**Kick-off: driverless pallet stacker**

Our warehouse customers move pallets between floor, racks and conveyors around the clock and can't staff the night shift. We will build a battery fork truck that does this alone, about 300 a year.

**Load.** 1,400 kg at 600 mm load centre, and 1,000 kg at full height. The forks' top must reach at least 2,500 mm. With the load at its furthest out, the truck must hold 1.3 times the rated tipping moment. Every load is weighed.

**Pallets.** 1,200 x 800 mm to EN 13698-1, taken from the short side, with goods up to 1,800 mm high overall. Some are closed underneath, so only forks may enter them. On the floor they stand 75 mm apart. Customers fit their own fork arms to ISO 2328 class 2A.

**Size when travelling.** At most 2,900 mm high, 1,100 mm wide and 2,750 mm long with forks. Upper floors limit the empty truck to 2,400 kg.

**Pace.** At least 1.2 m/s when travelling and 100 mm/s when lifting the rated load. Six hours between charges.

**Site.** Indoors, dry, level concrete, people on foot nearby; safety to ISO 3691-4. It must find its way by the walls, over its own load, and take orders by Wi-Fi. The 24 V docking chargers touch the truck's left side with two contacts, 80 mm apart, centred 400 mm above the floor.

**Cost.** Factory cost of 30,000 euros a truck, with no more than 30,000 euros of tooling for the whole project. Processes and suppliers are open.

# The design

**A load that stands outside the wheels**

The pallets decide the layout. Legs under the forks would have to enter the pallet, which the closed ones forbid. Legs on either side of it need more than the 75 mm gap: a load wheel with its side plate and guard is 119 mm wide. So the legs must stop short of a pallet on the floor, and the load hangs ahead of the front wheels.

With the fork face 130 mm ahead of the load axle, the load centre lies 730 mm ahead, and 1,400 x 0.73 = 1,022 kg m tries to tip the truck. A fixed mast in that place gives a truck 2,940 mm long, over the 2,750 limit, with a nearly unloaded rear wheel whenever it drives. I let the whole mast move 500 mm on a carrier between the legs. It goes out to pick, lifts the pallet over the wheels and draws in. The travelling length falls to 2,440 mm.

I estimate 2,100 kg empty, with the centre of mass about 710 mm behind the load axle when the mast is out. That holds about 1,490 kg m, or 1.46 times the load. Of the truck's mass, 480 kg are slabs bolted beside the battery and drive; without them the truck would hold about 950 and tip. They are flame-cut plate, since cast weights need patterns.

With the mast out and laden, the rear wheel carries only (1,490 - 1,022) / 1.31 = about 357 kg. The safety controller therefore holds the truck to 0.3 m/s until the mast is in. With the mast out, each load wheel carries about 15.4 kN, close to its tyre's 1,700 kg.

**Legs, carrier and mast**

Each leg is a 150 x 65 x 20 channel, open inward, so it is both beam and track. With the mast in, the front roller stands 695 mm behind the axle: 11.4 kN x 0.695 m over a modulus of 177 cm³ gives 45 MPa. The carrier's rollers are 545 mm apart. The load puts 13.7 x 1,470 / 545 = 37 kN on the front pair, and the mast's own weight brings each of these two to about 23 kN, against 60 static.

A single-stage mast reaching 2,500 mm would have its upper roller reaching up to 2,965 mm, already above the 2,900 limit. I nest an inner mast and a carriage in an outer mast of 120 x 50 x 15 channels. Two rams push the inner mast 1,400 mm and two leaf chains double that, so the forks rise from 60 to 2,860 mm. The overhung load and carriage bend each rail with about 5.9 kN m, or 70 MPa.

The rams must lift the load and carriage twice over, plus the inner mast: (2 x 1,620 + 180) x 9.81 = 33.6 kN. Two 50 mm bores give 39 kN at the 100 bar lift relief. The 40 mm rods buckle at about 116 kN each over their 1,485 mm of free length. Each chain carries 7.9 kN of its 48. The pump's 15 l/min moves the forks at 127 mm/s. A burst valve sits inside each ram's port, so no pipe lies between it and the load.

The mast hangs on two 40 mm pins, and one 60 mm cylinder pushes its foot 775 mm below them. The load and mast ask for about 14 kN m; 102 bar gives 22. Two 32/20 cylinders move the carrier and pull it in with 10 kN. Since the pump is there anyway, hydraulics cost less here than two more electric axes.

The fork plate follows ISO 2328 class 2A and hangs on four load cells, which weigh the pallet. Their rows are 280 mm apart, so the overhang pulls or presses each with about 17.5 kN along its axis; they are rated at 30.

**One wheel that drives, steers and stops**

A bought vertical gearbox of 28:1 carries a 250 mm wheel under a slewing ring. The 2 kW motor stands on the steering axis, so its cables never twist. At 2,950 rpm the truck does 1.38 m/s. Rolling the laden 3,500 kg at 2% resistance takes 86 N m; the drive gives 170.

Steering on the spot is hardest empty with the mast in, when the wheel carries 14 kN. At 0.6 friction, and with a lever taken on the safe side at 28 mm, the 80 mm tread scrubs with about 240 N m. The 400 W gearmotor gives 300 through its 20:100 gears.

The spring brake's 32 N m becomes 7.2 kN at the tyre, or 2 m/s² laden. The slewing ring would suffer on a seat drawn by welding, so its 32 mm plate is never welded: it is milled, then bolted down on four spherical washers and shims. Two sprung castors stand 3 mm off the floor beside the drive wheel. They take nothing from it in normal running and catch the truck if it leans.

**What 300 trucks allow**

Chassis, carrier and mast are S355 plate and channel, profile cut, sawn and welded. Lugs for pins are bored loose and set on a line bar, with play for what the welds draw. Tracks stay unhardened; 30 mm wide rollers keep contact pressure near 740 MPa.

The tooling budget settles the covers. Injection tools for covers this big would, by my estimate, spend all of it. The deck and rear cover are vacuum-formed ABS, which asks for draft, 3 degrees here, and generous radii. Castors, motors, valves, bearings, forks and most controls are bought.

**Eyes and lines**

With the forks at 500 mm, an 1,800 mm load tops out at 2,200 and the mast at 2,207. The lidar stands on a post and looks out at about 2,600 mm, over both. Two scanners at the bumper's corners look along the legs and a third looks forward under the raised forks. A camera in the head watches the lane to the rear. The truck travels body first, where nothing hides its way, and only docks forks first.

Three hoses and three cables cross to the moving mast. Each hangs in a loop in its own plane, with a bend of R120 or more, and draws back through a window into a well beside the battery. Two carriage leads run over grooves in the chain sheaves, kept taut by springs, so chain wear doesn't load them.

**Building and servicing it**

The welded chassis gets its drive plate, load wheels and slabs first. The carrier is lowered between the legs and its roller pins slide in from inside. Drive, motors and power pack follow, then the nested mast, battery, control panel, bumper, post and covers. The deck lifts off along the post with the mast drawn in, and the battery lies beneath it; the oil filler and the brake release lie under the rear cover. A hatch in the rear skirt shows the drive wheel.

**Verdicts**

- 1,400 kg at 600 mm: to be confirmed by weighing each load wheel with the mast out. The load tyres stand 824 mm apart, so a load 60 mm off the truck's middle puts 1,400 x 60 / 824 = 102 kg more on one, which then carries about 1,670 of its 1,700 kg, on estimated masses. Further off, it can overload the tyre, so the safety controller compares the left and right load cells and, with the mast out, keeps pump and drive off until the computer has set such a load down again, which needs no pump. The limit is taught to each truck with 1,400 kg standing 60 mm off the middle. If a load shifts with the mast in, it hangs over the wheels and can't be set down, but each tyre then carries 1,400 x 0.5 / 1.31 / 2 = 267 kg less. There the controller keeps pump and valves off instead, so the mast stays in and the truck can still drive the load to someone who rights it. 1,000 kg at full height: met for lifting, (2 x 1,220 + 180) x 9.81 = 25.7 kN of the rams' 39, and for forward tipping, 1,490 / 730 = 2.0 times the load, and the controller enforces it; side stability at that height is to be tested.
- Fork height: met, 2,860 mm (at least 2,500).
- Tipping: met with the mast upright, 1.46 (at least 1.3), on estimated masses; to be confirmed by weighing the truck. Not shown for a raised load tilted 2 degrees forward: 1,490 / (1.3 x 1,400) allows it a lever of 819 mm, 89 more than upright, and the tilt uses that up when the load's centre is 2.5 m above the pins. How high the controller may let 1,400 kg go must be worked out, with the mast's own lean, then tested.
- Weighing: provided; accuracy to be tested.
- Pallets, gaps and fork standard: met; only the 100 x 40 mm forks enter, nothing stands in the 75 mm gap, and the fork plate has class 2A's height of 407 mm. Customers' own forks: missed, since a plain fork arm has no pocket for the sensor that ours carry in their tips, and the truck refuses to dock unless both sensors answer. A holder for sensor and lead that still enters the pallet must be worked out for such arms. A seated pallet clears the load tyres by about 40 mm.
- Travelling size: met, 2,628 high, 1,000 wide, 2,440 long (at most 2,900, 1,100 and 2,750).
- Empty mass: met, about 2,100 kg (at most 2,400).
- Travel speed: met, 1.38 m/s (at least 1.2), only body first with the mast in and the forks at 250 to 500 mm, or laden from about 330, where the pallet clears the fenders. Lifting: met, 127 mm/s (at least 100).
- Six hours: missed in steady work. The 7.7 kWh battery allows 1,280 W on average, and the truck only creeps while the pump runs. Its eight 300 Ah cells fill about 21 of the case's 37 litres; 200 Ah in the same case would allow only 850 W. Out laden and back empty, rolling averages (950 + 570) / 2 = 760 W at the tyre. With a quarter lost on the way, that is about 1,010 W from the battery, and controls and brake coil take about 170. The 100 W left give 600 Wh in six hours. A lift over the full height takes up to 4 kW for 22 s, or 24 Wh, so they last for about 25 lifts. The battery must grow further, by how much is to be worked out from the customers' duty; it may take room from the slabs only while the truck still holds 1.3 times the load.
- Seeing over the load: met with the forks up to 500 mm, as it travels; an 1,800 mm load raised past about 900 mm hides the walls ahead, and whether those beside and behind then suffice for docking is to be tested. Wi-Fi: fitted; reception to be tested.
- Charger contacts: met, two strips 80 mm apart, centred 400 mm up on the left flank.
- ISO 3691-4: to be tested, stopping distance above all.
- Cost and tooling: not shown. Before release the parts and labour must be priced against 30,000 euros a truck, and the cover moulds and welding jigs against 30,000 in all.

Three weak spots stay open. The drive wheel is light with a load out, so a hard stop there will skid it; the skidding distance must be worked out and the scanners' fields set to it. The load tyres have under a tenth in hand; if weighing uses that up, stronger ones must go in. The unhardened tracks must be watched for wear: 740 MPa is over the 1.8 x 355 = 640 or so at which S355 starts to yield beneath a roller, so their life must be worked out, and a harder channel chosen if it falls short.

**Plain forks and a small battery**

The model that follows has neither the holder for plain fork arms nor the larger battery yet. Both hold up its release, and the larger battery must then pass the six-hour test.

design.py (build123d, millimetres) builds the pieces and their assembly, and ends with product, the parts list, where each made piece names the folder of its shop programs. Its other words: bodies: what moves as one, the first standing still; joins: how the copies of a body hold; joints: a tree, each at 0 in the pose drawn; after: joints that move first; stops: copies that meet at the end of a range; loops: pins that close a linkage; couples: gears, screws, belts and cables; rolls: how it runs on the floor; springs: their two ends; cables: drawn only; order: each copy with the way it comes from, and how far; show: about six seconds of the product at work; along: threaded on before the wire is fixed; carries: the load of its use; yearly: how many are made in a year; spec: the ratings, loads, sizes and flows of such a product; turn: leaves its place by turning; drives: what moves each axis; tools: tool points with their payload; unit: two parts of one bought reducer or screw. Part 1 of 5:

FILE: design.py
"""Driverless moving-mast pallet stacker, 1400 kg at 600 mm. Origin: on the floor under the load axle.

The sizes are laid out with +x to the rear and +y to the right side; FRAME turns the whole so that the rear faces -y.
"""
import functools
import math

from build123d import *


# Stock thicknesses
T2, T3, T5, T6, T8, T10, T13, T16, T19, T25, T32, T100 = 1.9, 3.04, 4.76, 6.35, 7.94, 9.53, 12.7, 15.88, 19.05, 25.4, 31.75, 101.6
PITCH = {3: 0.5, 4: 0.7, 5: 0.8, 6: 1, 8: 1.25, 10: 1.5, 12: 1.75, 16: 2}
CLEAR = {3: 3.4, 4: 4.5, 5: 5.5, 6: 6.6, 8: 9, 10: 11, 12: 13.5, 16: 17.5}
X, Y, Z = Vector(1, 0, 0), Vector(0, 1, 0), Vector(0, 0, 1)
SIDES, FRAME = (-1, 1), Rot(0, 0, -90)  # left, right

# Travel
REACH, STROKE, RISE = 500, 1400, 120  # RISE: how far the inner mast stands above its lowest
TILT_FORWARD, TILT_BACK, STEER_LOCK = 2, 4, 90

# Chassis
LEG_H, LEG_W, LEG_WALL, LEG_LOW, LEG_Y, LEG_END = 150, 65, 20, 50, 450, 1310
LEG_TOP, LEG_MID = LEG_LOW + LEG_H, LEG_LOW + LEG_H / 2
WHEEL_R, WHEEL_W, WHEEL_Y, HUB_R, AXLE_LOCK = 105, 80, 367, 85, 28  # WHEEL_Y: outer face of the cheek
NOSE_X, FENDER_X, FENDER_Z, GUARD_Y = 110, -20, 215, 454
LEG_START = NOSE_X + T25
BODY_Y, FLANK_FRONT, FLANK_REAR = 425, 690, 1360
FLANK_IN, FLOOR_Z = BODY_Y - T8, LEG_TOP + T25
FRONT_X, BULKHEAD_X, WALL_END, WALL_Y, WALL_TOP = 850, 1072, 1420, 294, 898
WEIGHT_X, WEIGHT_TOP, WEIGHT_BOLTS = (862, 1290), 880, [(1130, 700), (1250, 700), (1130, 820)]
REAR_WEIGHT_X, REAR_WEIGHT_W, REAR_BOLT_ZS = 1298, 72, (700, 820)
REAR_BOLTS = [(REAR_WEIGHT_X + T100 / 2, z) for z in REAR_BOLT_ZS]
WEIGHT_EYE_X = 1076  # the side weights hang level from an eye bolt here while they are pushed in
SLING_AT, SLING_D, SLING_THREAD_X = (1100, 980), 40, 65  # with the mast drawn in, the truck is slung and lashed by shackles in the inner walls and hoist rings in the fenders
JACK_AT, JACK_PAD = (1170, 425), (80, 50)  # under each leg, 280 behind the centre of mass and lower than the contact edge
WAY_Z, BATTERY_WAY, LINE_PITCH = 830, -60, 26
LINE_YS = [-265 + k * LINE_PITCH for k in range(6)]  # scanner, camera and mast cables, lift hose, two tilt hoses: each loops to the carrier in a plane of its own
WELL_Y, WELL_WINDOW, WELL_SILL, LINE_TOP = -106, (-285, -115, 250, 725), 830, 878  # the loops draw back into a well beside the battery
FLOOR_WAY, SCANNER_WAY = (1137, -190), (1505, 105, 70)
CHARGE_AT, CHARGE_SIZE, CHARGE_SCREWS, STRIP_GAP, STUD_GAP = (945, 400), (190, 205), (150, 170), 80, 70
TERMINAL_D, TERMINAL_NECK, TERMINAL_HEAD, LUG_T, LUG_L, LUG_TURN, DISC_T = 16, T13 + 0.6, 14, 2.5, 40, 30, 2
CHARGE_WAY, SIDE_STOP, ISOLATOR_AT, ISOLATOR_D, ISOLATOR_SCREWS = (1130, 430), (1230, 850), (1235, 770), 58, 58
SKIRT_X, SKIRT_R, SKIRT_TOP, SKIRT_START, SKIRT_SCREW_Y = 1542, 170, 255, 1316, 200
HATCH_Y, HATCH_TOP, HATCH_SLOT, SKIRT_SCREW_ZS = 225, 275, (125, 90), (LEG_TOP + T25 / 2, 75)  # the slot's half width and top
BUMPER_X, BUMPER_Y, BUMPER_R, BUMPER_LOW, BUMPER_H, EDGE_W = (800, 1630), 470, 90, 30, 35, 25
BUMPER_SCREWS, BUMPER_SCREW_Y = (870, 1070, 1270), 412
SCANNER_AT, SCANNER_TURN = (1535, 455), 50  # the beams start outside the legs and sweep along them
SCANNER_SIZE, SCANNER_SCREWS, GUARD_H, GUARD_W, GUARD_D, GUARD_FOOT = 60, (-20, 20), 125, 64, 67, 33
CASTOR_AT, CASTOR_SCREWS = (1372, 330), (104, 64)  # a stabiliser under each rear corner
CASTOR_R, CASTOR_W, CASTOR_TRAIL, CASTOR_GAP, CASTOR_TRAVEL = 40, 50, 25, 3, 10  # on a level floor they leave the drive wheel all its load
CASTOR_SHIMS, CASTOR_FLANGE = 4, 8  # a shim is pulled from each castor for every 2 that the drive tyre wears
CASTOR_TOP = LEG_TOP - CASTOR_SHIMS * T2

# Covers
COVER_Y, COVER_WALL, COVER_DRAFT, SEAM_X = 415, 4, 3, 1298
BACK_X, BACK_Z, BACK_R, CORNER_R, SHOULDER_R = 1545, 330, 3000, 165, 40
CROWN_X, CROWN_Z, CROWN_R, DECK_FRONT, DECK_LOW, DECK_CORNER = 1260, 1045, 1200, 835, 900, 50
RECESS_Y, RECESS_LOW, RECESS_DEPTH, RECESS_CORNER, RECESS_COVE, RECESS_BLEND = 205, 410, 10, 55, 25, 12
DECK_SCREWS, COVER_SCREW_X, TAB_Y, LOW_SCREW_Y, BUFFER_H = (950, 1200), 1345, 330, 190, 20
COVER_HOLE, COVER_WASHER = 9, 2.5  # the holes let the ABS grow with heat

# Post, head and console
BRIDGE_X, BRIDGE_Z, POST_BOLTS = (1150, 1330), 900, [(x, s * 120) for x in (1175, 1295) for s in SIDES]
POST_X, POST_LOW, POST_TOP = 1295, BRIDGE_Z + T19 + T13, 2455
POST_W, POST_D, POST_H = (190, 145), (122, 77), POST_TOP - POST_LOW  # at the foot, at the top
HEAD_X, HEAD_Y, HEAD_H, HEAD_R, BROW_X, NOSE_H = (1045, 1385), 180, 110, 20, 1200, 42
HEAD_Z = POST_TOP + T5
PILLARS = [(x, s * y) for x, y in ((1240, 98), (1350, 145)) for s in SIDES]
LIDAR_X, LIDAR_PCD, LAMP_AT, BEAM_AT = 1255, 60, (1212, 52), (1265, 140)
HEAD_CAMERA_X, CAMERA_PITCH, CAMERA_SEAT, ANTENNA_AT = 1352, 50, 24, (1330, 90)  # the camera looks down through the head's floor to the rear, the way the truck travels
BRACKET_SCREWS = [(-15, s * 30) for s in SIDES]
CONSOLE_X, CONSOLE_Z, CONSOLE_W, CONSOLE_H, CONSOLE_D = 1460, 1320, 520, 370, 98
BACK_AT, CASE_SCREWS, CASE_SCREW_IN = CONSOLE_X - CONSOLE_D, (-200, 0, 200), 22
SCREEN_AT, SCREEN, SCREEN_SCREWS = (0, 55), (154, 90), (184, 116)
SPEAKER_AT, SPEAKER_SCREWS, CORD_Y = (-195, 20), (60, 96), -60
BUTTONS, STOP_AT, KEY_AT, PANEL_HOLE = [(y, -68) for y in (-81, -27, 27, 81)], (72, -128), (-72, -128), 22.3
PENDANT_AT, HOLSTER_SCREWS, HOLSTER_W = (1215, -245, 1205), (-240, -215), 90

# Drive and steering
DRIVE_X, DRIVE_R, RIM_R, DRIVE_W, WHEEL_PCD = 1310, 125, 95, 80, 100
HELICAL, BEVEL, LAYSHAFT_Y = 4, 7, 90
MODULE, GEAR_TEETH, PINION_TEETH, BACKLASH, PINION_W = 3, 100, 20, 0.15, 28
PINION_BORE, KEYWAY = 22, (6, 13.8)
STEER_Y = -MODULE * (GEAR_TEETH + PINION_TEETH) / 2
GEAR_Z, RING_H, RING_STEP, INNER_PCD, OUTER_PCD, MOTOR_PCD = 312, 30, 5, 184, 270, 214
RING_OD = 292  # the pinions pass it on their way in
RING_SEAT, RING_SEAT_DEPTH, ANGLE_SCREWS = (226, RING_OD + 0.05), 3, (-44, 44)
RING_Z = GEAR_Z + T25
DRIVE_PLATE_Z = RING_Z + RING_STEP + RING_H - RING_SEAT_DEPTH
MOTOR_Z, MOTOR_H, BRAKE_H, BRAKE_PCD, STEER_SCREWS = DRIVE_PLATE_Z + T32, 240, 55, 132, 72
INPUT_TOP = 242  # the gearbox's input, above the wheel's centre
LEDGE_L, LEDGE_W, LEVEL_WASHER, DRIVE_SHIM, DRIVE_PLATE_GAP = 260, 70, 8, 1, 8
SEAT_XS, SEAT_Y = (1180, 1395), 255  # the drive plate is bolted down on four spherical washers, shimmed level, so that no weld pulls its seat
DRIVE_SEATS, LEDGE_TOP = [(x, s * SEAT_Y) for s in SIDES for x in SEAT_XS], DRIVE_PLATE_Z - LEVEL_WASHER - DRIVE_SHIM

# Reach carrier and tilt
UPRIGHT_Y, UPRIGHT_X, UPRIGHT_TOP, CARRIER_LOW, FOOT_END = 339, (140, 340), 975, 55, 795
REACH_ROLLERS, PIVOT, PIVOT_PCD, ROLLER_PCD = (195, 740), (195, 910), 64, 72
CROSS_X, CROSS_TOP = 296, 740
CROSS_REAR, CLAMP_Z, DOWN_CLAMP_Y = CROSS_X + T16, 700, -43
CLAMP_YS = [y + LINE_PITCH / 2 for y in LINE_YS[::2]]
FRONT_SCANNER = (120, 150)  # on the cross plate, head down: it looks forward under the raised forks
ROLLER_PIN_D, LUG_PLAY, PIVOT_PLAY = 50, 0.2, 0.3  # lugs and pivots are bored loose and welded on a line bar; the play takes what the welds draw
PIVOT_SHIM, ROLLER_SHIM, PIN_FLOAT = 2, 1, 0.5  # shims are chosen to suit each weldment
BASE_TOP = CARRIER_LOW + T16
CYLINDER_Z = (BASE_TOP + LEG_TOP) / 2
REACH_Y, REACH_EYES, TILT_EYES = 260, (375, 1490), (222, 567)
CROSS_HOSES = (1100, 80), (1485, 140)  # the two hoses between the reach cylinders are clamped under the floor, ahead of the drive and behind it: x, y of the clamps
REACH_CYLINDER = dict(bore=32, rod=20, pin=16, eye=20, stroke=REACH, closed=REACH_EYES[1] - REACH_EYES[0] - REACH)
TILT_CYLINDER = dict(bore=60, rod=30, pin=25, eye=30, stroke=85, closed=316)  # its ends lie 2 beyond the tilt's range

# Mast; the heights of the inner mast and the carriage are those with the forks right down
RAIL_D, RAIL_W, RAIL_WALL, RAIL_X, RAIL_LOW = 120, 50, 15, 75, 60
OUTER_Y, OUTER_TOP, INNER_Y, INNER_TOP = 310, 1880, 256, 1950
RAIL_REAR = RAIL_X + RAIL_D / 2
BOTTOM_TIE_Z, FOOT_TIE_Z, MIDDLE_TIE_Z, ANCHOR_TIE_Z, TIE_X = 65, 275, 1000, 1630, (180, 250)
INNER_TIES, INNER_ROLLERS, CARRIAGE_ROLLERS = (110, 1100), (115, 435), (150, 480)
UNDERTRAVEL, OVERTRAVEL = 20, 25  # the carriage's free run beyond the rams' stroke
ROLLER_PLAY, ROLLER_W, ROLLER_SEAT, ROLLER_OUT = 0.6, 30, 27, 7.5  # the treads press on the tracks with 740 MPa at most
PAD_D, PAD_T, PAD_SPIGOT, PAD_PLAY = 50, 4.2, 5, 0.3  # a pad in each roller's hub takes the side thrust
MAST_ROLLER, LEG_ROLLER = RAIL_D - 2 * RAIL_WALL - ROLLER_PLAY, LEG_H - 2 * LEG_WALL - ROLLER_PLAY
TOP_X, TOP_Y, TOP_R, BAND_H = (35, 238), 382, 25, 60
ANCHOR_RIB = (520, 30)  # stiffens the tie that the chains pull on
RAM_AT, RAM_TUBE, RAM_WALL, ROD_D, RAM_BASE_H, PISTON_H, RAM_PORT_Z = (68, 347), 60, 5, 40, 58, 45, 37
PORT_FACE, PORT_SPOT, PORT_SEAL, PORT_THREAD, PORT_DEPTH, PORT_RISER, VALVE_SEAT = 27, 24, 1.5, 28.5, 46, 14, 12  # M14 x 1.5 to ISO 9974-1
TUBE_LEAD, ROD_LEAD = (0.75, 1.3), (0.45, 1.7)  # lead-ins for the seal, 30 degrees, and the wiper, 15: across, along
GLAND_FIT, SEAT_RAMP = 50.5, 1  # the gland's seat is ground in the tube's mouth, true to the honed bore; a ramp leads the seal on
RAM_Z = FOOT_TIE_Z + T25
PISTON_Z = RAM_Z + RAM_BASE_H + 8
PISTON_STOP = (16, 3)  # the lowered piston rests on this boss, clear of the oil's inlet: diameter, height
GLAND_Z, GLAND_H, GLAND_PILOT, GLAND_FLANGE, GLAND_NECK = PISTON_Z + PISTON_H + STROKE, 54, 16, (59, 6), 54
COLLAR_H, COLLAR_SOCKET, COLLAR_LIP, PISTON_CUP, PISTON_PIN = 56, 26, 7, 15, (5, 8)  # the pin's diameter, and its height on the rod
COLLAR_Z, GLAND_SEAT, ROD_Z = GLAND_Z + GLAND_PILOT - COLLAR_SOCKET, GLAND_PILOT + COLLAR_LIP, PISTON_Z + PISTON_H - PISTON_CUP
GUIDE_T, GUIDE_PLAY, PISTON_GUIDE, ROD_GUIDE = 1.5, 0.06, (17, 9.7), (26, 15)  # guide rings that run dry: from z, width
PISTON_GAP, GLAND_GAP, RAM_FLOAT = 0.3, 0.4, 3.5  # on each side: metal never meets metal, and in the ties the rams lean with the inner mast's play
COLLAR_THREAD, NUT_THREAD = (62, 1.5, 39, 54), (62, 1.5, 0, 15)  # diameter, pitch, from z, to z
BEARING_D, BEARING_OD, BEARING_W, SPACER_W, LONG_SPACER = 35, 72, 17, 8, 27  # 6207
SHEAVE_AT, SHEAVE_R, SHEAVE_RIM, SHEAVE_PLAY, CHAIN_Y, LEAD_Y = (150, 1874), 65, 73, 0.6, 122, 93  # the top plate, 3 above the flanges, keeps chains and leads on
SHEAVE_GAP = 2 * (SPACER_W + BEARING_W) + LONG_SPACER
SHEAVE_Y = CHAIN_Y - SHEAVE_GAP / 2
CHAIN_X, CHAIN_PITCH, ANCHOR_PIN_Z = (SHEAVE_AT[0] - SHEAVE_R, SHEAVE_AT[0] + SHEAVE_R), 15.875, 81
LEAVES, ANCHOR_W, ANCHOR_THREAD, ANCHOR_LOCK_Z = (-7.2, -2.4, 2.4, 7.2), 28, (16, 2, -54, 50), -46  # for a BL534 leaf chain; each anchor takes up 35 of wear
BEARING_SEAT, TYRE_GRIP = BEARING_OD - 0.02, 0.25  # N7 for a ring that turns; interference of a pressed-on tyre
TUBE_CLAMP_AT, TUBE_CLAMP_SCREW = (172, 290), 16
LEAD_WAY, ENCODER_WAY, WIRE_AT, REACH_WIRE, TILT_SENSOR_AT = (CHAIN_X[1], LEAD_Y), (215, 150), (213, 200), (900, -130), (215, -170)
WIRE_STUD_D, WIRE_STUD_L, WIRE_STUD_H = 4, 8, 16  # the end of the height encoder's wire: thread, its length, height of the swivel
TEE_AT, TEE_BLOCK, TEE_AXIS, TEE_SCREWS, UNION_L = (190, 0), (-12, 24, 26), 18, [(14, s * 17) for s in SIDES], 26  # the block's front, rear and half width
LEADS, LEAD_CLAMP_Z = (10, 6), 95  # the carriage's bus cable on the left, its camera's on the right
EYE_RING, EYE_Z, HOOK_R, HOOK_WIRE, HOOK_SPAN, BAIL_WIRE, BAIL_L, GRIP_L = (14, 4), 19, 7.3, 1.4, 146, 2, 60, 110  # what keeps each lead taut

# Carriage and forks: ISO 2328 class 2A
FORK_X, FORK_L, FORK_W, FORK_T, FORK_Y, FORK_LOW, FORK_TIP, HEEL_R = -130, 1150, 100, 40, 235, 20, 22, 16
TIP_W, TIP_TAPER, NOTCH_YS = 50, 80, (260, FORK_Y, 180)  # 620, 570 and 460 over the forks: the widest passes the axles' heads by 25
PLATE_LOW, PLATE_H, PLATE_Y, EAR_Y, EAR_Z = FORK_LOW + 76, 407, 325, 400, 380
PLATE_X, PLATE_TOP, HOOK_H = FORK_X + FORK_T, PLATE_LOW + PLATE_H, 32
POCKET_X, POCKET_W, POCKET_TOP, DUCT_Z, SENSOR_SCREWS = (8, 70), 24, 32, 27, (20, 35)  # the tip sensor's pocket and its lead's duct, from the tip and the blade's underside
CELL_L, CELLS = 50, [(s * FORK_Y, z) for s in SIDES for z in (165, 445)]
CARRIAGE_X = PLATE_X + T16 + CELL_L
ROLLER_PLATE_Y, SHELF_Z = INNER_Y - RAIL_W - 4, 200
BACKREST_TOP, BACKREST_RAIL, BACKREST_BAR, BACKREST_SCREWS, BACKREST_R, BAR_PITCH = 1050, 590, (40, 10), (410, 470), 55, 130
CAMERA_AT, SWITCH_AT, JUNCTION_AT = (0, 150), (90, 215), (0, 450)
PALLET = (1200, 800, 144)  # EN 13698-1

# Supply and controls. A unit's row: y, z, width, height, depth, screws
BATTERY_AT, BATTERY_SIZE, BATTERY_CLAMPS, CLAMP_SCREW = (959, 90), (194, 380, 500), (20, 200), 36
PUMP_AT, PUMP_SCREWS, PUMP_FLANGE, SOLENOIDS = (1160, 195, 695), (-35, 35), 110, (-46, 0, 46)
PANEL_Z, PANEL_SIZE, PANEL_SCREWS, PANEL_WAYS = 660, (640, 440), (-190, 0, 190), [(-80, 5), (80, 5), (215, 5)]
PANEL_UNITS = {
    "Traction controller": (-185, -130, 210, 150, 52, 4),
    "Pump controller": (205, -130, 170, 150, 52, 4),
    "Main contactor": (15, -165, 90, 70, 55, 2),
    "Main fuse": (15, -75, 120, 40, 35, 2),
    "Steering fuse": (0, -28, 90, 28, 30, 2),
    "Control fuse": (0, 12, 90, 28, 30, 2),
    "Steering drive": (-215, 30, 150, 90, 38, 4),
    "Converter": (-215, 150, 150, 80, 40, 2),
    "Safety controller": (215, 130, 150, 110, 46, 4),
}
CONSOLE_UNITS = {"Navigation computer": (160, 45, 170, 160, 45, 4), "Network switch": (-165, 90, 140, 90, 30, 2)}
POST_PITCH, BOARD_PLUGS = 26, [(40, 43), (-45, -43), (0, -43), (45, -43)]
BOARD_AT, BOARD_SIZE, BOARD_HOLES, BOARD_T, STANDOFF_H = (0, 135), (160, 100), (150, 90), 1.6, 10


# ---------------------------------------------------------------- sketches and features
def at(origin, z=Z, x=None):
    """A place whose own z and x point the given ways."""
    z = Vector(z).normalized()
    return Plane(origin, x or (Y if abs(z.X) > 0.9 else X - z * z.X), z).location


def outline(*corners):
    """A closed outline; a corner's third number rounds it."""
    with BuildSketch() as sketch:
        Polygon(*[c[:2] for c in corners], align=None)
        for x, y, *radius in corners:
            if radius and radius[0]:
                fillet(sketch.vertices().sort_by_distance((x, y, 0))[0], radius[0])
    return sketch.sketch


def oblong(x0, x1, y0, y1, r=0):
    return outline((x0, y0, r), (x1, y0, r), (x1, y1, r), (x0, y1, r))


def about_x(*half):
    """An outline from its half on the +y side."""
    return outline(*half, *[(x, -y, *r) for x, y, *r in half[::-1]])


def about_y(*half):
    return outline(*half, *[(-x, y, *r) for x, y, *r in half[::-1]])


def folded(t, r, *line):
    """The section of a strip, t thick to the left of the line, with inside radius r at each corner."""
    points = [Vector(*p) for p in line]
    ways = [(b - a).normalized() for a, b in zip(points, points[1:])]
    near, far = [], []
    for p, a, b in zip(points, [ways[0], *ways], [*ways, ways[-1]]):
        turn = a.cross(b).Z
        q = p + Z.cross(a + b) * (t / (1 + a.dot(b)))
        radii = (0, 0) if abs(turn) < 1e-9 else (r + t, r) if turn > 0 else (r, r + t)
        near.append((p.X, p.Y, radii[0]))
        far.append((q.X, q.Y, radii[1]))
    return outline(*near, *far[::-1])


def profile(*corners):
    """Half the section of a round piece as (radius, z); a corner's third number chamfers it."""
    points = []
    for before, here, after in zip(corners[-1:] + corners[:-1], corners, corners[1:] + corners[:1]):
        p = Vector(*here[:2])
        points += [p + (Vector(*q[:2]) - p).normalized() * here[2] for q in (before, after)] if here[2:] else [p]
    return Plane.XZ * outline(*[(p.X, p.Y) for p in points])


def grid(w, h, x=0, y=0):
    return [(x + a * w / 2, y + b * h / 2) for a in SIDES for b in SIDES]


def circle(pcd, count, start=0, x=0, y=0):
    turns = [math.radians(start + 360 * k / count) for k in range(count)]
    return [(x + pcd / 2 * math.cos(a), y + pcd / 2 * math.sin(a)) for a in turns]


def block(x0, x1, y0, y1, z0, z1, mode=Mode.ADD):
    with Locations((x0, y0, z0)):
        Box(x1 - x0, y1 - y0, z1 - z0, align=Align.MIN, mode=mode)


def boss(d, length, way, *points, mode=Mode.ADD):
    with Locations(*[at(p, way) for p in points]):
        Cylinder(d / 2, length, align=(Align.CENTER, Align.CENTER, Align.MIN), mode=mode)


def drill(d, depth, way, *points):
    boss(d, depth, way, *points, mode=Mode.SUBTRACT)


def holes(d, t, points):
    """Holes through a plate that lies on z = 0."""
    drill(d, t, Z, *[(x, y, 0) for x, y in points])


def tap(d, depth, way, *points):
    """A blind thread, with its core drilled three pitches deeper."""
    drill(d, depth, way, *points)
    drill(round(d - PITCH[d], 1), depth + 3 * PITCH[d], way, *points)


def countersink(d, head, z, points, way=-Z):
    with Locations(*[at((x, y, z), way) for x, y in points]):
        Cone(head / 2, CLEAR[d] / 2, (head - CLEAR[d]) / 2, align=(Align.CENTER, Align.CENTER, Align.MIN), mode=Mode.SUBTRACT)


def window(sketch, t):
    extrude(sketch, t, dir=Z, mode=Mode.SUBTRACT)


def plate(sketch, t):
    extrude(sketch, t, dir=Z)


def hexagon(flats, z0, z1, mode=Mode.ADD):
    corners = circle(flats / math.cos(math.pi / 6), 6)
    extrude(Pos(0, 0, z0) * outline(*corners), z1 - z0, dir=Z, mode=mode)


def channel(depth, width, wall):
    return about_y((depth / 2, 0), (depth / 2, width), (depth / 2 - wall, width), (depth / 2 - wall, wall))


def teeth(count):
    """An involute spur wheel of 20 degrees, with a tooth on +x."""
    pitch, angle = MODULE * count / 2, math.radians(20)
    base, tip, root = pitch * math.cos(angle), pitch + MODULE, pitch - 1.25 * MODULE
    involute = lambda a: math.tan(a) - a
    half = lambda r: (math.pi * MODULE / 2 - BACKLASH) / (2 * pitch) + involute(angle) - involute(math.acos(min(base / r, 1))) + 0.005 * max(base - r, 0)
    point = lambda r, a: (r * math.cos(a), r * math.sin(a))
    foot, radii = 0.3 * MODULE, [root + (tip - root) * f for f in (0.15, 0.4, 0.7, 1)]
    step = 2 * math.pi / count
    heel = min(half(radii[0]) + foot / root, 0.47 * step)
    with BuildLine() as tooth:
        for s in SIDES:
            ThreePointArc(point(root, s * heel), point(root + 0.3 * foot, s * (0.65 * half(radii[0]) + 0.35 * heel)), point(radii[0], s * half(radii[0])))
            Spline(*[point(r, s * half(r)) for r in radii])
        ThreePointArc(point(tip, -half(tip)), point(tip, 0), point(tip, half(tip)))
        Line(point(root, heel), point(root, step - heel))
    flanks = tooth.edges()
    return Face(Wire([edge.rotate(Axis.Z, 360 * k / count) for k in range(count) for edge in flanks]))


# ---------------------------------------------------------------- chassis; side plates are drawn in (x, z), cross plates in (y, z)
def leg(side):
    with BuildPart() as part:
        plate(channel(LEG_H, LEG_W, LEG_WALL), LEG_END - LEG_START)
        drill(10, LEG_WALL, X * side, *[(-side * LEG_H / 2, LEG_Y - BUMPER_SCREW_Y, x - LEG_START) for x in BUMPER_SCREWS])
    return part.part


def make_left_leg():
    return leg(-1)


def make_right_leg():
    return leg(1)


def make_leg_end():
    with BuildPart() as part:
        plate(oblong(0, GUARD_Y - WHEEL_Y + T25, LEG_LOW, FENDER_Z), T25)
    return part.part


def make_wheel_cheek():
    with BuildPart() as part:
        plate(outline((-50, LEG_LOW, 45), (NOSE_X, LEG_LOW), (NOSE_X, FENDER_Z), (FENDER_X, FENDER_Z), (-50, 140, 40)), T25)
        holes(BEARING_D, T25, [(0, WHEEL_R)])
        holes(6, T25, [(AXLE_LOCK, WHEEL_R)])
    return part.part


def make_fender():
    w = GUARD_Y - WHEEL_Y + T25
    with BuildPart() as part:
        plate(oblong(FENDER_X, LEG_START, 0, w), T13)
        holes(12, T13, [(SLING_THREAD_X, w / 2)])
    return part.part


def make_wheel_guard():
    top = FENDER_Z + T13
    with BuildPart() as part:
        plate(outline((20, LEG_LOW), (LEG_START, LEG_LOW), (LEG_START, top), (FENDER_X, top), (FENDER_X, 200), (20, 150)), T6)
        holes(128, T6, [(0, WHEEL_R)])  # round the hub cap
    return part.part


def flank():
    return outline((FLANK_FRONT, LEG_TOP), (LEG_END, LEG_TOP), (LEG_END, LEG_LOW + 2), (FLANK_REAR, LEG_LOW + 2), (FLANK_REAR, 620, 4000),
                   (1340, 1012, 85), (797, 945, 50), (708, 540, 2000))


def make_left_flank():
    x, z = CHARGE_AT
    with BuildPart() as part:
        plate(flank(), T8)
        window(oblong(x - 55, x + 55, z - 60, z + 60, 10), T8)  # behind the charging plate
        holes(6, T8, grid(*CHARGE_SCREWS, x, z))
    return part.part


def make_right_flank():
    with BuildPart() as part:
        plate(flank(), T8)
        holes(PANEL_HOLE, T8, [SIDE_STOP])
        holes(ISOLATOR_D + 1, T8, [ISOLATOR_AT])
        holes(5, T8, grid(ISOLATOR_SCREWS, ISOLATOR_SCREWS, *ISOLATOR_AT))
    return part.part


def make_floor():
    y, rear = FLANK_IN - T6 - 3, SKIRT_X - T6
    with BuildPart() as part:
        plate(about_x((FRONT_X, FLANK_IN), (LEG_END, FLANK_IN), (LEG_END, y), (rear, y, SKIRT_R - T6 + 1)), T25)
        holes(390, T25, [(DRIVE_X, 0)])  # the drive swings in here
        holes(60, T25, [FLOOR_WAY])
        holes(25, T25, [(SCANNER_WAY[0], s * SCANNER_WAY[1]) for s in SIDES])
        tap(5, 14, Z, *[(REACH_WIRE[0], REACH_WIRE[1] + s * 42, 0) for s in SIDES])
        tap(6, 14, Z, *[(x + math.copysign(TUBE_CLAMP_SCREW, x - DRIVE_X), s * y, 0) for x, y in CROSS_HOSES for s in SIDES])
        tap(8, 18, Z, *[(x, y, 0) for s in SIDES for x, y in grid(*CASTOR_SCREWS, CASTOR_AT[0], s * CASTOR_AT[1])])
        tap(8, 17, -X, *[(rear, s * SKIRT_SCREW_Y, T25 / 2) for s in SIDES])
    return part.part


def make_front_wall():
    with BuildPart() as part:
        plate(oblong(-FLANK_IN, FLANK_IN, FLOOR_Z, WALL_TOP), T8)
        window(oblong(*WELL_WINDOW, 25), T8)
    return part.part


def make_well_wall():
    with BuildPart() as part:
        plate(oblong(FRONT_X + T8, BULKHEAD_X, FLOOR_Z, WALL_TOP), T3)
    return part.part


def make_well_trim():
    left, right, low, top = WELL_WINDOW
    grown = lambda by: oblong(left - by, right + by, low - by, top + by, 25 + by)
    with BuildPart() as part:
        plate(grown(0), T8)
        for z in (-2, T8):
            plate(Pos(0, 0, z) * grown(1.5), 2)
        window(Pos(0, 0, -2) * grown(-3), T8 + 4)
    return part.part


def make_bulkhead():
    with BuildPart() as part:
        plate(outline((-WALL_Y, FLOOR_Z), (WALL_Y, FLOOR_Z), (WALL_Y, WALL_TOP), (WELL_WINDOW[1], WALL_TOP), (WELL_WINDOW[1], WELL_SILL, 10), (-WALL_Y, WELL_SILL)), T8)  # the lines are laid over the sill with their plugs on
        holes(70, T8, [(BATTERY_WAY, WAY_Z)])
        holes(6, T8, [(y, CLAMP_Z) for y in CLAMP_YS])
        holes(CLEAR[10], T8, [(PUMP_AT[1] + y, PUMP_AT[2]) for y in PUMP_SCREWS])
        holes(8, T8, [(y, FLOOR_Z + BATTERY_SIZE[2] + CLAMP_SCREW) for y in BATTERY_CLAMPS])
    return part.part


def make_inner_wall():
    front = FRONT_X + T8
    with BuildPart() as part:
        plate(outline((front, FLOOR_Z), (WALL_END, FLOOR_Z), (WALL_END, DECK_LOW), (1375, CROWN_Z), (910, CROWN_Z), (front, WALL_TOP)), T16)
        boss(2 * (CROWN_R - 10), T16, Z, (CROWN_X, CROWN_Z - CROWN_R, 0), mode=Mode.INTERSECT)  # follows the deck
        holes(CLEAR[16], T16, WEIGHT_BOLTS + REAR_BOLTS)
        holes(40, T16, [CHARGE_WAY, SIDE_STOP, ISOLATOR_AT])
        holes(SLING_D, T16, [SLING_AT])
        tap(6, 14, -X, *[(WALL_END, PANEL_Z + z, T16 / 2) for z in PANEL_SCREWS])
    return part.part


def make_drive_ledge():
    """Drawn about its middle, with the welded edge toward +y."""
    middle = sum(SEAT_XS) / 2
    with BuildPart() as part:
        plate(about_y((LEDGE_L / 2, WALL_Y - LEDGE_W, 15), (LEDGE_L / 2, WALL_Y)), T25)
        holes(12, T25, [(x - middle, SEAT_Y) for x in SEAT_XS])
    return part.part


def make_drive_plate():
    front, side = BULKHEAD_X + T8 + DRIVE_PLATE_GAP - DRIVE_X, WALL_Y - DRIVE_PLATE_GAP
    with BuildPart() as part:
        plate(about_x((front, side, 10), (WALL_END - DRIVE_X, side, 10), (170, 90, 40)), T32)
        with BuildSketch():  # seats and centres the slewing ring
            Circle(RING_SEAT[1] / 2)
            Circle(RING_SEAT[0] / 2, mode=Mode.SUBTRACT)
        extrude(amount=RING_SEAT_DEPTH, mode=Mode.SUBTRACT)
        holes(150, T32, [(0, 0)])  # centres the traction motor
        holes(70, T32, [(0, STEER_Y), (STEER_Y, 0)])  # centre the steering gearmotor and the angle encoder
        tap(6, 14, -Z, *[(STEER_Y, y, T32) for y in ANGLE_SCREWS])
        holes(60, T32, [(FLOOR_WAY[0] - DRIVE_X, FLOOR_WAY[1])])
        holes(CLEAR[10], T32, circle(OUTER_PCD, 8, 22.5))
        holes(10, T32, circle(MOTOR_PCD, 4, 45))
        holes(8, T32, grid(STEER_SCREWS, STEER_SCREWS, 0, STEER_Y))
        holes(CLEAR[12], T32, [(x - DRIVE_X, y) for x, y in DRIVE_SEATS])
    return part.part


def make_bridge():
    with BuildPart() as part:
        plate(oblong(BRIDGE_X[0] - POST_X, BRIDGE_X[1] - POST_X, -WALL_Y, WALL_Y), T19)
        window(oblong(-95, -25, -60, 60, 20), T19)
        holes(12, T19, [(x - POST_X, y) for x, y in POST_BOLTS])
    return part.part


def make_cover_tab():
    reach = TAB_Y - WALL_Y - T16
    with BuildPart() as part:
        plate(outline((-20, -reach), (20, -reach), (20, 15, 10), (-20, 15, 10)), T6)
        holes(6, T6, [(0, 0)])
    return part.part


def make_rear_tab():
    with BuildPart() as part:
        plate(outline((-20, FLOOR_Z - BACK_Z), (20, FLOOR_Z - BACK_Z), (20, 15, 10), (-20, 15, 10)), T6)
        holes(6, T6, [(0, 0)])
    return part.part


def make_left_weight():
    with BuildPart() as part:
        plate(oblong(*WEIGHT_X, FLOOR_Z, WEIGHT_TOP, 15), T100)
        window(oblong(WEIGHT_X[0] - 30, CHARGE_WAY[0] + 35, CHARGE_AT[1] - 62, CHARGE_AT[1] + 62, 25), T100)  # for the charging leads
        tap(16, 30, Z, *[(x, z, 0) for x, z in WEIGHT_BOLTS])
        tap(16, 30, -Y, (WEIGHT_EYE_X, WEIGHT_TOP, T100 / 2))
    return part.part


def make_right_weight():
    (front, rear), x, z = WEIGHT_X, SIDE_STOP[0] - 40, ISOLATOR_AT[1] - 38  # the notch takes the stop button and the isolator
    with BuildPart() as part:
        plate(outline((front, FLOOR_Z, 15), (rear, FLOOR_Z, 15), (rear, z, 15), (x, z, 20), (x, WEIGHT_TOP, 15), (front, WEIGHT_TOP, 15)), T100)
        tap(16, 30, -Z, *[(x, z, T100) for x, z in WEIGHT_BOLTS])
        tap(16, 30, -Y, (WEIGHT_EYE_X, WEIGHT_TOP, T100 / 2))
    return part.part


def make_rear_weight():
    with BuildPart() as part:
        plate(oblong(0, REAR_WEIGHT_W, FLOOR_Z, WEIGHT_TOP, 10), T100)
        tap(16, 30, X, *[(0, z, T100 / 2) for z in REAR_BOLT_ZS])
        tap(16, 30, -Y, (REAR_WEIGHT_W / 2, WEIGHT_TOP, T100 / 2))  # for an eye bolt
    return part.part


def wrap(t, r, front, rear, y):
    """A strip round the truck's rear; rear and y are its outside."""
    return folded(t, r - t, (front, -y), (rear, -y), (rear, y), (front, y))


def make_skirt():
    upper, lower = (z - LEG_LOW for z in SKIRT_SCREW_ZS)
    with BuildPart() as part:
        plate(wrap(T6, SKIRT_R, SKIRT_START - SKIRT_X, 0, FLANK_IN - 1.5), SKIRT_TOP - LEG_LOW)
        drill(CLEAR[8], T6, -X, *[(0, s * SKIRT_SCREW_Y, upper) for s in SIDES])
        drill(8, T6, -X, *[(0, s * SKIRT_SCREW_Y, lower) for s in SIDES])
        drill(20, T6, -X, *[(0, s * SCANNER_WAY[1], SCANNER_WAY[2] - LEG_LOW) for s in SIDES])
        extrude(Plane.YZ * oblong(-165, 165, 50, 140, 15), -T6, mode=Mode.SUBTRACT)  # the drive wheel is inspected here
    return part.part


def make_wheel_hatch():
    (slot, top), low = HATCH_SLOT, LEG_LOW + 2
    with BuildPart() as part:
        plate(about_y((slot, top, 10), (slot, low, 3), (HATCH_Y, low, 3), (HATCH_Y, HATCH_TOP, 8)), T3)
        holes(CLEAR[8], T3, [(s * SKIRT_SCREW_Y, z) for s in SIDES for z in SKIRT_SCREW_ZS])
    return part.part


def scanner_place(side):
    """The foot of the guard's back, behind the scanner's spindle."""
    return Pos(SCANNER_AT[0], side * SCANNER_AT[1], LEG_LOW) * Rot(0, 0, side * SCANNER_TURN) * Pos(-T5 - SCANNER_SIZE / 2, 0, 0)


GUARD_SCREWS = [(23, s * 16) for s in SIDES]


def make_bumper_plate():
    front, rear = BUMPER_X
    with BuildPart() as part:
        plate(about_x((SKIRT_X - 14, 403, 158), (LEG_END - 10, 403), (LEG_END - 30, 388), (front, 388), (front, BUMPER_Y), (rear, BUMPER_Y, BUMPER_R)), T6)  # cut back where the castors swivel
        holes(CLEAR[10], T6, [(x, s * BUMPER_SCREW_Y) for x in BUMPER_SCREWS for s in SIDES])
        holes(CLEAR[5], T6, [tuple((scanner_place(s) * Pos(x, y)).position)[:2] for s in SIDES for x, y in GUARD_SCREWS])
    return part.part


def make_jack_pad():
    w, h = JACK_PAD
    with BuildPart() as part:
        plate(oblong(-w / 2, w / 2, -h / 2, h / 2, 8), T16)
    return part.part


def make_bumper_rail():
    with BuildPart() as part:
        plate(wrap(T5, BUMPER_R + T5, BUMPER_X[0] - BUMPER_X[1], T5, BUMPER_Y + T5), BUMPER_H)
    return part.part


def make_safety_edge():
    out = T5 + EDGE_W
    with BuildPart() as part:
        plate(wrap(EDGE_W, BUMPER_R + out, BUMPER_X[0] - BUMPER_X[1], out, BUMPER_Y + out), BUMPER_H)
        crest = [f for f in part.faces() if abs(f.normal_at().Z) < 0.1 and (abs(f.center().Y) > BUMPER_Y + out - 1 or f.center().X > out - 1 or f.geom_type == GeomType.CYLINDER and f.radius > BUMPER_R + out - 1)]
        fillet([e for f in crest for e in f.edges() if abs(e.tangent_at().Z) < 0.1], 13)
    return part.part


def make_scanner_guard():
    """Its foot ends inside the bumper's rail; scanner and roof stand out over it."""
    with BuildPart() as part:
        extrude(Plane.XZ * folded(T5, T5, (GUARD_D, GUARD_H), (0, GUARD_H), (0, 0), (GUARD_FOOT, 0)), GUARD_W / 2, both=True)
        corners = lambda x: [e for e in part.edges().filter_by(Axis.Z) if abs(e.center().X - x) < 0.01]
        fillet(corners(GUARD_D), 28)
        fillet(corners(GUARD_FOOT), 14)
        holes(5, T5, GUARD_SCREWS)
        drill(CLEAR[5], T5, X, *[(0, y, GUARD_H / 2) for y in SCANNER_SCREWS])
    return part.part


def make_scanner():
    half = SCANNER_SIZE / 2
    with BuildPart() as part:
        extrude(Pos(0, 0, -42) * about_x((0, half, 4), (SCANNER_SIZE, half, 25)), 54, dir=Z)
        revolve(Pos(half, 0, 12) * profile((0, 0), (27, 0), (23, 36, 3), (0, 36)), Axis((half, 0, 0), Z))
        drill(5, 10, X, *[(0, y, 0) for y in SCANNER_SCREWS])
    return part.part


# A sprung swivel castor, drawn from the floor under its swivel axis; its thrust and wheel bearings aren't drawn
CASTOR_AXLE, CASTOR_CROWN, CASTOR_COLLAR, CASTOR_SPRING = CASTOR_GAP + CASTOR_R, 96, 126, (136, 188)
SPRING_OD, SPRING_WIRE = 48, 5.5  # 4 active coils, ends closed and ground: 30 N/mm, solid at 33. Pressed right home, both leave the drive wheel 2.2 kN of its least load of 3.5
CASTOR_PLATE = [size / 2 + 10 for size in CASTOR_SCREWS]


def make_castor_shim():
    """Its slots let it be pulled out toward the middle once the castor's screws are slack."""
    (w, h), r = CASTOR_PLATE, CLEAR[8] / 2
    with BuildPart() as part:
        plate(oblong(-w, w, -h, h, 2), T2)
        for x in (s * CASTOR_SCREWS[0] / 2 for s in SIDES):
            window(oblong(x - r, x + r, -CASTOR_SCREWS[1] / 2 - r, h + 10, 4), T2)
    return part.part


def make_castor_mount():
    low, flange, (w, h) = CASTOR_CROWN + CASTOR_TRAVEL, CASTOR_TOP - CASTOR_FLANGE, CASTOR_PLATE
    with BuildPart() as part:
        revolve(profile((18.05, low, 0.5), (34, low, 1), (34, flange), (18.05, flange)), Axis.Z)
        extrude(Pos(0, 0, flange) * oblong(-w, w, -h, h, 10), CASTOR_FLANGE)
        drill(50.1, CASTOR_SPRING[1] - CASTOR_COLLAR, Z, (0, 0, CASTOR_COLLAR))
        holes(CLEAR[8], CASTOR_TOP, grid(*CASTOR_SCREWS))
    return part.part


def make_castor_fork():
    inside, under = CASTOR_W / 2 + 1, CASTOR_CROWN - 10
    with BuildPart() as part:
        cheek = outline((-30, CASTOR_CROWN), (CASTOR_TRAIL - 12, CASTOR_AXLE - 15, 10), (CASTOR_TRAIL + 16, CASTOR_AXLE - 15, 10), (CASTOR_TRAIL + 12, CASTOR_CROWN))
        extrude(Plane.XZ * cheek, inside + 6, both=True)
        block(-40, 50, -inside, inside, 0, under, Mode.SUBTRACT)
        boss(16, 2 * inside, Y, (CASTOR_TRAIL, -inside, CASTOR_AXLE))
        revolve(profile((0, CASTOR_CROWN), (18, CASTOR_CROWN), (18, CASTOR_COLLAR), (25, CASTOR_COLLAR), (25, CASTOR_SPRING[0]), (0, CASTOR_SPRING[0])), Axis.Z)
    return part.part


def make_castor_wheel():
    w = CASTOR_W / 2
    with BuildPart() as part:
        revolve(profile((8.03, -w - 0.9), (14, -w - 0.9), (14, -w), (CASTOR_R, -w, 3), (CASTOR_R, w, 3), (14, w), (14, w + 0.9), (8.03, w + 0.9)), Axis.Z)
    return part.part


def make_isolator():
    w = ISOLATOR_SCREWS / 2 + 8
    with BuildPart() as part:
        plate(oblong(-w, w, -w, w, 8), 6)
        revolve(profile((0, -50), (ISOLATOR_D / 2, -50, 2), (ISOLATOR_D / 2, 6), (26, 6), (26, 14, 2), (0, 14)), Axis.Z)
        extrude(Pos(0, 0, 14) * oblong(-24, 24, -6, 6, 5), 14)  # the grip
        boss(10, 65, -Z, *[(0, s * 12, 0) for s in SIDES])  # the studs
        holes(CLEAR[5], 6, grid(ISOLATOR_SCREWS, ISOLATOR_SCREWS))
    return part.part


def make_charging_plate():
    w, h = CHARGE_SIZE
    with BuildPart() as part:
        plate(oblong(-w / 2, w / 2, -h / 2, h / 2, 12), T13)
        holes(CLEAR[6], T13, grid(*CHARGE_SCREWS))
        holes(TERMINAL_D + 0.5, T13, grid(STUD_GAP, STRIP_GAP))
    return part.part


def make_charging_strip():
    studs = [(s * STUD_GAP / 2, 0) for s in SIDES]
    with BuildPart() as part:
        plate(oblong(-70, 70, -16, 16, 5), T8)
        holes(CLEAR[8], T8, studs)
        countersink(8, 17.9, T8, studs)
    return part.part


def make_charging_terminal():
    """Its neck is longer than the thickest stock plate: the screw clamps strip, terminal and lug metal to metal, and the current passes through brass alone."""
    r, end = TERMINAL_D / 2, TERMINAL_NECK + TERMINAL_HEAD
    with BuildPart() as part:
        revolve(profile((0, 0), (r, 0, 0.3), (r, TERMINAL_NECK), (r + 3, TERMINAL_NECK), (r + 3, end, 0.5), (0, end)), Axis.Z)
        holes(8.5, end, [(0, 0)])
    return part.part


def make_charging_lug():
    with BuildPart() as part:
        plate(outline((-9, -9, 8), (16, -9, 3), (16, 9, 3), (-9, 9, 8)), LUG_T)
        boss(11, LUG_L - 13, X, (13, 0, 6))
        drill(7, 20, -X, (LUG_L, 0, 6))
        holes(8.4, LUG_T, [(0, 0)])
    return part.part


# ---------------------------------------------------------------- covers, drawn about the foot of the seam between them
def crown(wall):
    boss(2 * (CROWN_R - wall), 1000, Y, (CROWN_X - SEAM_X, -500, CROWN_Z - CROWN_R), mode=Mode.INTERSECT)


def back(depth, mode):
    boss(2 * (BACK_R - depth), 1000, Y, (BACK_X - BACK_R - SEAM_X, -500, BACK_Z), mode=mode)


def recess(wall):
    """The sunk field in the rear cover; it runs out through the shoulder."""
    y, low = RECESS_Y + wall, RECESS_LOW - wall
    with BuildPart() as field:
        extrude(Plane.YZ * about_y((y, low, RECESS_CORNER + wall), (y, 1150)), 400, dir=X)
        back(RECESS_DEPTH + wall, Mode.SUBTRACT)
        floor = field.faces().filter_by(GeomType.CYLINDER).sort_by(SortBy.AREA)[-1]
        fillet([e for e in floor.edges() if e.center().Z < 1149], RECESS_COVE + wall)
    return field.part


def creases(form):
    """The sharp edges round the sunk field."""
    near = [e for e in form.edges() if e.center().X > 0 and e.center().Z > RECESS_LOW - 20 and abs(e.center().Y) < RECESS_Y + 20]
    normals = lambda edge: [f.normal_at(edge @ 0.5) for f in form.faces() if any(e.is_same(edge) for e in f.edges())]
    return [e for e in near if Vector.dot(*normals(e)) < 0.99]


def rear_form(wall):
    """The rear cover as a solid, less a wall; it runs on past the trimmed edges."""
    y, lean = COVER_Y - wall, math.tan(math.radians(COVER_DRAFT))
    with BuildPart() as form:
        extrude(Pos(0, 0, 100) * about_x((-150, y + 150 * lean), (400, y - 400 * lean)), 1100, dir=Z)
        back(wall, Mode.INTERSECT)
        fillet([e for e in form.edges() if e.geom_type != GeomType.LINE], CORNER_R - wall)
        crown(wall)
        fillet([e for e in form.faces().sort_by(Axis.Z)[-1].edges() if e.center().X > -140], SHOULDER_R - wall)
        add(recess(wall), mode=Mode.SUBTRACT)
        fillet(creases(form.part), RECESS_BLEND - wall)
    return form.part


def deck_form(wall):
    lean = math.tan(math.radians(COVER_DRAFT))
    with BuildPart() as form:
        sections = []
        for z in (DECK_LOW - 20, CROWN_Z + 20):
            inset = wall + (z - DECK_LOW) * lean
            sections.append(Pos(0, 0, z) * oblong(DECK_FRONT - SEAM_X + inset, 100 - inset, inset - COVER_Y, COVER_Y - inset, DECK_CORNER - inset))
        loft(sections, ruled=True)
        crown(wall)
        fillet(form.faces().sort_by(Axis.Z)[-1].edges(), SHOULDER_R - wall)
    return form.part


def on_crown(x, y, depth):
    """A place under the covers' top, with z square to it."""
    normal = Vector(x - CROWN_X, 0, math.sqrt(CROWN_R**2 - (x - CROWN_X) ** 2)) / CROWN_R
    return at(Vector(CROWN_X, y, CROWN_Z - CROWN_R) + normal * (CROWN_R - depth), normal)


def cover_screw_holes(xs):
    with Locations(*[Pos(-SEAM_X, 0, 0) * on_crown(x, s * TAB_Y, 0) for x in xs for s in SIDES]):
        Cylinder(COVER_HOLE / 2, 20, mode=Mode.SUBTRACT)


COVER_LOW = SKIRT_TOP + 2
COVER_NOTCH = (HATCH_TOP + 2 - COVER_LOW, HATCH_Y + 2, 10)  # over the wheel hatch: height, half width, corner


def make_rear_cover():
    height, y, corner = COVER_NOTCH
    with BuildPart() as part:
        add(rear_form(0))
        add(rear_form(COVER_WALL), mode=Mode.SUBTRACT)
        block(0, 400, -500, 500, COVER_LOW, 1200, Mode.INTERSECT)
        extrude(Plane.YZ * oblong(-y, y, 0, COVER_LOW + height, corner), 400, mode=Mode.SUBTRACT)
        cover_screw_holes([COVER_SCREW_X])
        drill(COVER_HOLE, 10, -X, *[(BACK_X - SEAM_X + 1, s * LOW_SCREW_Y, BACK_Z) for s in SIDES])
    return part.part


def make_cover_buffer():
    with BuildPart() as part:
        revolve(profile((0, -18), (3, -18, 0.7), (3, 0), (10, 0), (10, BUFFER_H), (3, BUFFER_H), (3, BUFFER_H - 6), (0, BUFFER_H - 6)), Axis.Z)
    return part.part


DECK_NOTCH = (POST_X - POST_D[0] - SEAM_X - 4, POST_W[0] / 2 + 2, 8)  # front, half width, corner


def make_deck():
    front, y, corner = DECK_NOTCH
    with BuildPart() as part:
        add(deck_form(0))
        add(deck_form(COVER_WALL), mode=Mode.SUBTRACT)
        block(-600, -1.5, -500, 500, DECK_LOW, 1200, Mode.INTERSECT)
        window(oblong(front, 50, -y, y, corner), 1200)  # round the post
        cover_screw_holes(DECK_SCREWS)
    return part.part


# ---------------------------------------------------------------- post, head and console
POST_LEAN = math.atan2(POST_D[0] - POST_D[1], POST_H)

def make_post_foot():
    with BuildPart() as part:
        plate(oblong(BRIDGE_X[0] - POST_X, 25, -142, 142, 15), T13)
        window(oblong(-95, -25, -60, 60, 20), T13)
        holes(CLEAR[12], T13, [(x - POST_X, y) for x, y in POST_BOLTS])
    return part.part


def post_wedge(wall):
    with BuildPart() as wedge:
        extrude(Plane.YZ.offset(-wall) * about_y((POST_W[0] / 2 - wall, 0), (POST_W[1] / 2 - wall, POST_H)), 150, dir=-X)
        fillet([e for e in wedge.edges().group_by(Axis.X)[-1] if e.length > 1000], 3 * T3 - wall)
    return wedge.part


def make_post():
    with BuildPart() as part:
        add(post_wedge(0))
        add(post_wedge(T3), mode=Mode.SUBTRACT)
        extrude(Plane.XZ * outline((1, 0), (1, POST_H), (-POST_D[1], POST_H), (-POST_D[0], 0)), 150, both=True, mode=Mode.INTERSECT)
        drill(70, T3, -X, (0, 0, CONSOLE_Z - POST_LOW))
    return part.part


def make_post_front():
    with BuildPart() as part:
        plate(about_y((POST_W[0] / 2 - 1, 0), (POST_W[1] / 2 - 1, POST_H)), T3)
    return part.part


NECK = (100, 160, 4)


def make_neck():
    w, h, wall = NECK
    with BuildPart() as part:
        plate(oblong(-w / 2, w / 2, -h / 2, h / 2, 2 * wall), BACK_AT - POST_X)
        window(oblong(wall - w / 2, w / 2 - wall, wall - h / 2, h / 2 - wall, wall), BACK_AT - POST_X)
    return part.part


def head_plan():
    front, rear = HEAD_X
    return about_x((front - POST_X, HEAD_Y), (rear - POST_X, HEAD_Y, HEAD_R))


def make_head_floor():
    with BuildPart() as part:
        plate(head_plan(), T5)
        window(oblong(-65, -15, -50, 50, 15), T5)
        holes(CLEAR[6], T5, [(x - POST_X, y) for x, y in PILLARS])
        holes(PANEL_HOLE, T5, [(BEAM_AT[0] - POST_X, s * BEAM_AT[1]) for s in SIDES])
        window(oblong(HEAD_CAMERA_X - POST_X - 45, HEAD_CAMERA_X - POST_X - 4, -51, 51, 2.5), T5)  # the camera's window
        holes(CLEAR[4], T5, [(HEAD_CAMERA_X - POST_X - x, y) for x, y in BRACKET_SCREWS])
    return part.part


CAMERA_SLOPE = Rot(0, -CAMERA_PITCH, 0)


def make_camera_bracket():
    end = (CAMERA_SLOPE * Pos(CAMERA_SEAT + 16, 0, 0)).position
    with BuildPart() as part:
        extrude(Plane.XZ * folded(T3, T3, (-25, 0), (0, 0), (end.X, end.Z)), 42, both=True)
        with Locations(*[CAMERA_SLOPE * Pos(CAMERA_SEAT, s * 30, 0) for s in SIDES]):
            Cylinder(CLEAR[4] / 2, 4 * T3, mode=Mode.SUBTRACT)
        holes(4, T3, BRACKET_SCREWS)
    return part.part


def make_head_band():
    front, rear = (x - POST_X for x in HEAD_X)
    with BuildPart() as part:
        plate(wrap(T2, HEAD_R, front, rear, HEAD_Y), HEAD_H)
        nose = outline((front - 1, NOSE_H - 2), (front, NOSE_H - 2), (BROW_X - POST_X + 2, HEAD_H), (front - 1, HEAD_H + 1))
        extrude(Plane.XZ * nose, HEAD_Y + 1, both=True, mode=Mode.SUBTRACT)
        drill(PANEL_HOLE, 2 * HEAD_Y, Y, (LAMP_AT[0] - POST_X, -HEAD_Y, LAMP_AT[1]))
    return part.part


def make_head_lid():
    front, rear = (x - POST_X for x in HEAD_X)
    with BuildPart() as part:
        line = [(front - 0.5, -T5), (front - 0.5, NOSE_H), (BROW_X - POST_X, HEAD_H), (rear, HEAD_H)]
        extrude(Plane.XZ * folded(T2, T2, *line), HEAD_Y, both=True)
        fillet(part.edges().filter_by(Axis.Z).group_by(Axis.X)[-1], HEAD_R)
        drill(CLEAR[6], T2, Z, *[(x - POST_X, y, HEAD_H) for x, y in PILLARS])
        drill(CLEAR[4], T2, Z, *[(x, y, HEAD_H) for x, y in circle(LIDAR_PCD, 4, 45, LIDAR_X - POST_X)])
        drill(20, T2, Z, (LIDAR_X - POST_X, 0, HEAD_H))
        drill(PANEL_HOLE, T2, Z, (ANTENNA_AT[0] - POST_X, ANTENNA_AT[1], HEAD_H))
    return part.part


def make_pillar():
    with BuildPart() as part:
        boss(14, HEAD_H, Z, (0, 0, 0))
        tap(6, 14, Z, (0, 0, 0))
        tap(6, 14, -Z, (0, 0, HEAD_H))
    return part.part


def make_lidar_plate():
    with BuildPart() as part:
        boss(90, T5, Z, (0, 0, 0))
        holes(CLEAR[4], T5, circle(LIDAR_PCD, 4, 45))
        holes(20, T5, [(0, 0)])
    return part.part


def make_lidar():
    with BuildPart() as part:
        revolve(profile((0, 0), (42, 0, 1), (42, 16, 2), (0, 16)), Axis.Z)
        holes(4, 9, circle(LIDAR_PCD, 4, 45))
    return part.part


def make_lidar_dome():
    with BuildPart() as part:
        boss(78, 36, Z, (0, 0, 16))
        fillet(part.edges().sort_by(Axis.Z)[-1], 16)
    return part.part


def make_camera():
    """It stands on z = 0 and looks toward -x."""
    with BuildPart() as part:
        block(-17, 17, -48, 48, 0, 30)
        fillet(part.edges().filter_by(Axis.X), 5)
        drill(12, 2, X, *[(-17, y, 15) for y in (-28, 0, 28)])
        holes(4, 9, [(0, s * 30) for s in SIDES])
    return part.part


def unit_screws(y, z, w, h, depth, count):
    return grid(w - 16, h - 20, y, z) if count == 4 else [(y + s * (w / 2 - 8), z) for s in SIDES]


def make_console_back():
    h, w = CONSOLE_H / 2 - T2, CONSOLE_W / 2 - T2 - 0.5
    with BuildPart() as part:
        extrude(Plane.YZ * folded(T5, T5, (-h, 34), (-h, 0), (h, 0), (h, 34)), w, both=True)
        holes(70, T5, [(0, 0)])
        holes(4, T5, [p for unit in CONSOLE_UNITS.values() for p in unit_screws(*unit)])
        holes(4, T5, [(y, PENDANT_AT[2] + 35 - CONSOLE_Z) for y in HOLSTER_SCREWS])
        drill(4, 2 * h, Y, *[(y, -h, CASE_SCREW_IN) for y in CASE_SCREWS])
    return part.part


def make_console():
    w, h, bend = CONSOLE_W / 2, CONSOLE_H / 2, 2 * T2
    with BuildPart() as part:
        extrude(Plane.YZ * folded(T2, T2, (h, -CONSOLE_D), (h, 0), (-h, 0), (-h, -CONSOLE_D)), w - bend - 1, both=True)
        extrude(Plane.XZ * folded(T2, T2, (w, -CONSOLE_D), (w, 0), (-w, 0), (-w, -CONSOLE_D)), h - bend - 1, both=True)
        for s in SIDES:  # the end flanges run on into the corners
            block(*sorted((s * w, s * (w - T2))), 0.5 - h, h - 0.5, -CONSOLE_D, -bend - 2)
        with BuildSketch(Plane.XY.offset(-T2)):
            with Locations(SCREEN_AT):
                RectangleRounded(SCREEN[0] + 2, SCREEN[1] + 2, 2)
            with Locations(*BUTTONS, STOP_AT, KEY_AT):
                Circle(PANEL_HOLE / 2)
            with Locations(*grid(*SCREEN_SCREWS, *SCREEN_AT), *grid(*SPEAKER_SCREWS, *SPEAKER_AT)):
                Circle(CLEAR[4] / 2)
            with Locations(SPEAKER_AT), GridLocations(0, 10, 1, 8):
                SlotOverall(54, 4)
        extrude(amount=T2, mode=Mode.SUBTRACT)
        drill(CLEAR[4], CONSOLE_H, Y, *[(y, -h, CASE_SCREW_IN - CONSOLE_D) for y in CASE_SCREWS])
        drill(16, T2, Y, (CORD_Y, -h, -40))
    return part.part


def make_display():
    with BuildPart() as part:
        extrude(oblong(-100, 100, -66, 66, 5), -32)
        drill(4, 10, -Z, *[(x, y, 0) for x, y in grid(*SCREEN_SCREWS)])
    return part.part


def make_display_glass():
    with BuildPart() as part:
        plate(oblong(-SCREEN[0] / 2, SCREEN[0] / 2, -SCREEN[1] / 2, SCREEN[1] / 2, 2), T2)
    return part.part


def make_speaker():
    with BuildPart() as part:
        extrude(oblong(-36, 36, -54, 54, 6), -10)
        boss(62, 28, -Z, (0, 0, 0))
        revolve(profile((0, 0), (28, 0), (10, -9), (0, -6)), Axis.Z, mode=Mode.SUBTRACT)
        drill(4, 10, -Z, *[(x, y, 0) for x, y in grid(*SPEAKER_SCREWS)])
    return part.part


def barrel(deep):
    """The M22 x 1.5 body of a panel device, with its terminals."""
    revolve(profile((0, 0), (11, 0), (11, -18, 0.8), (9.5, -18), (9.5, -deep, 1), (0, -deep)), Axis.Z)
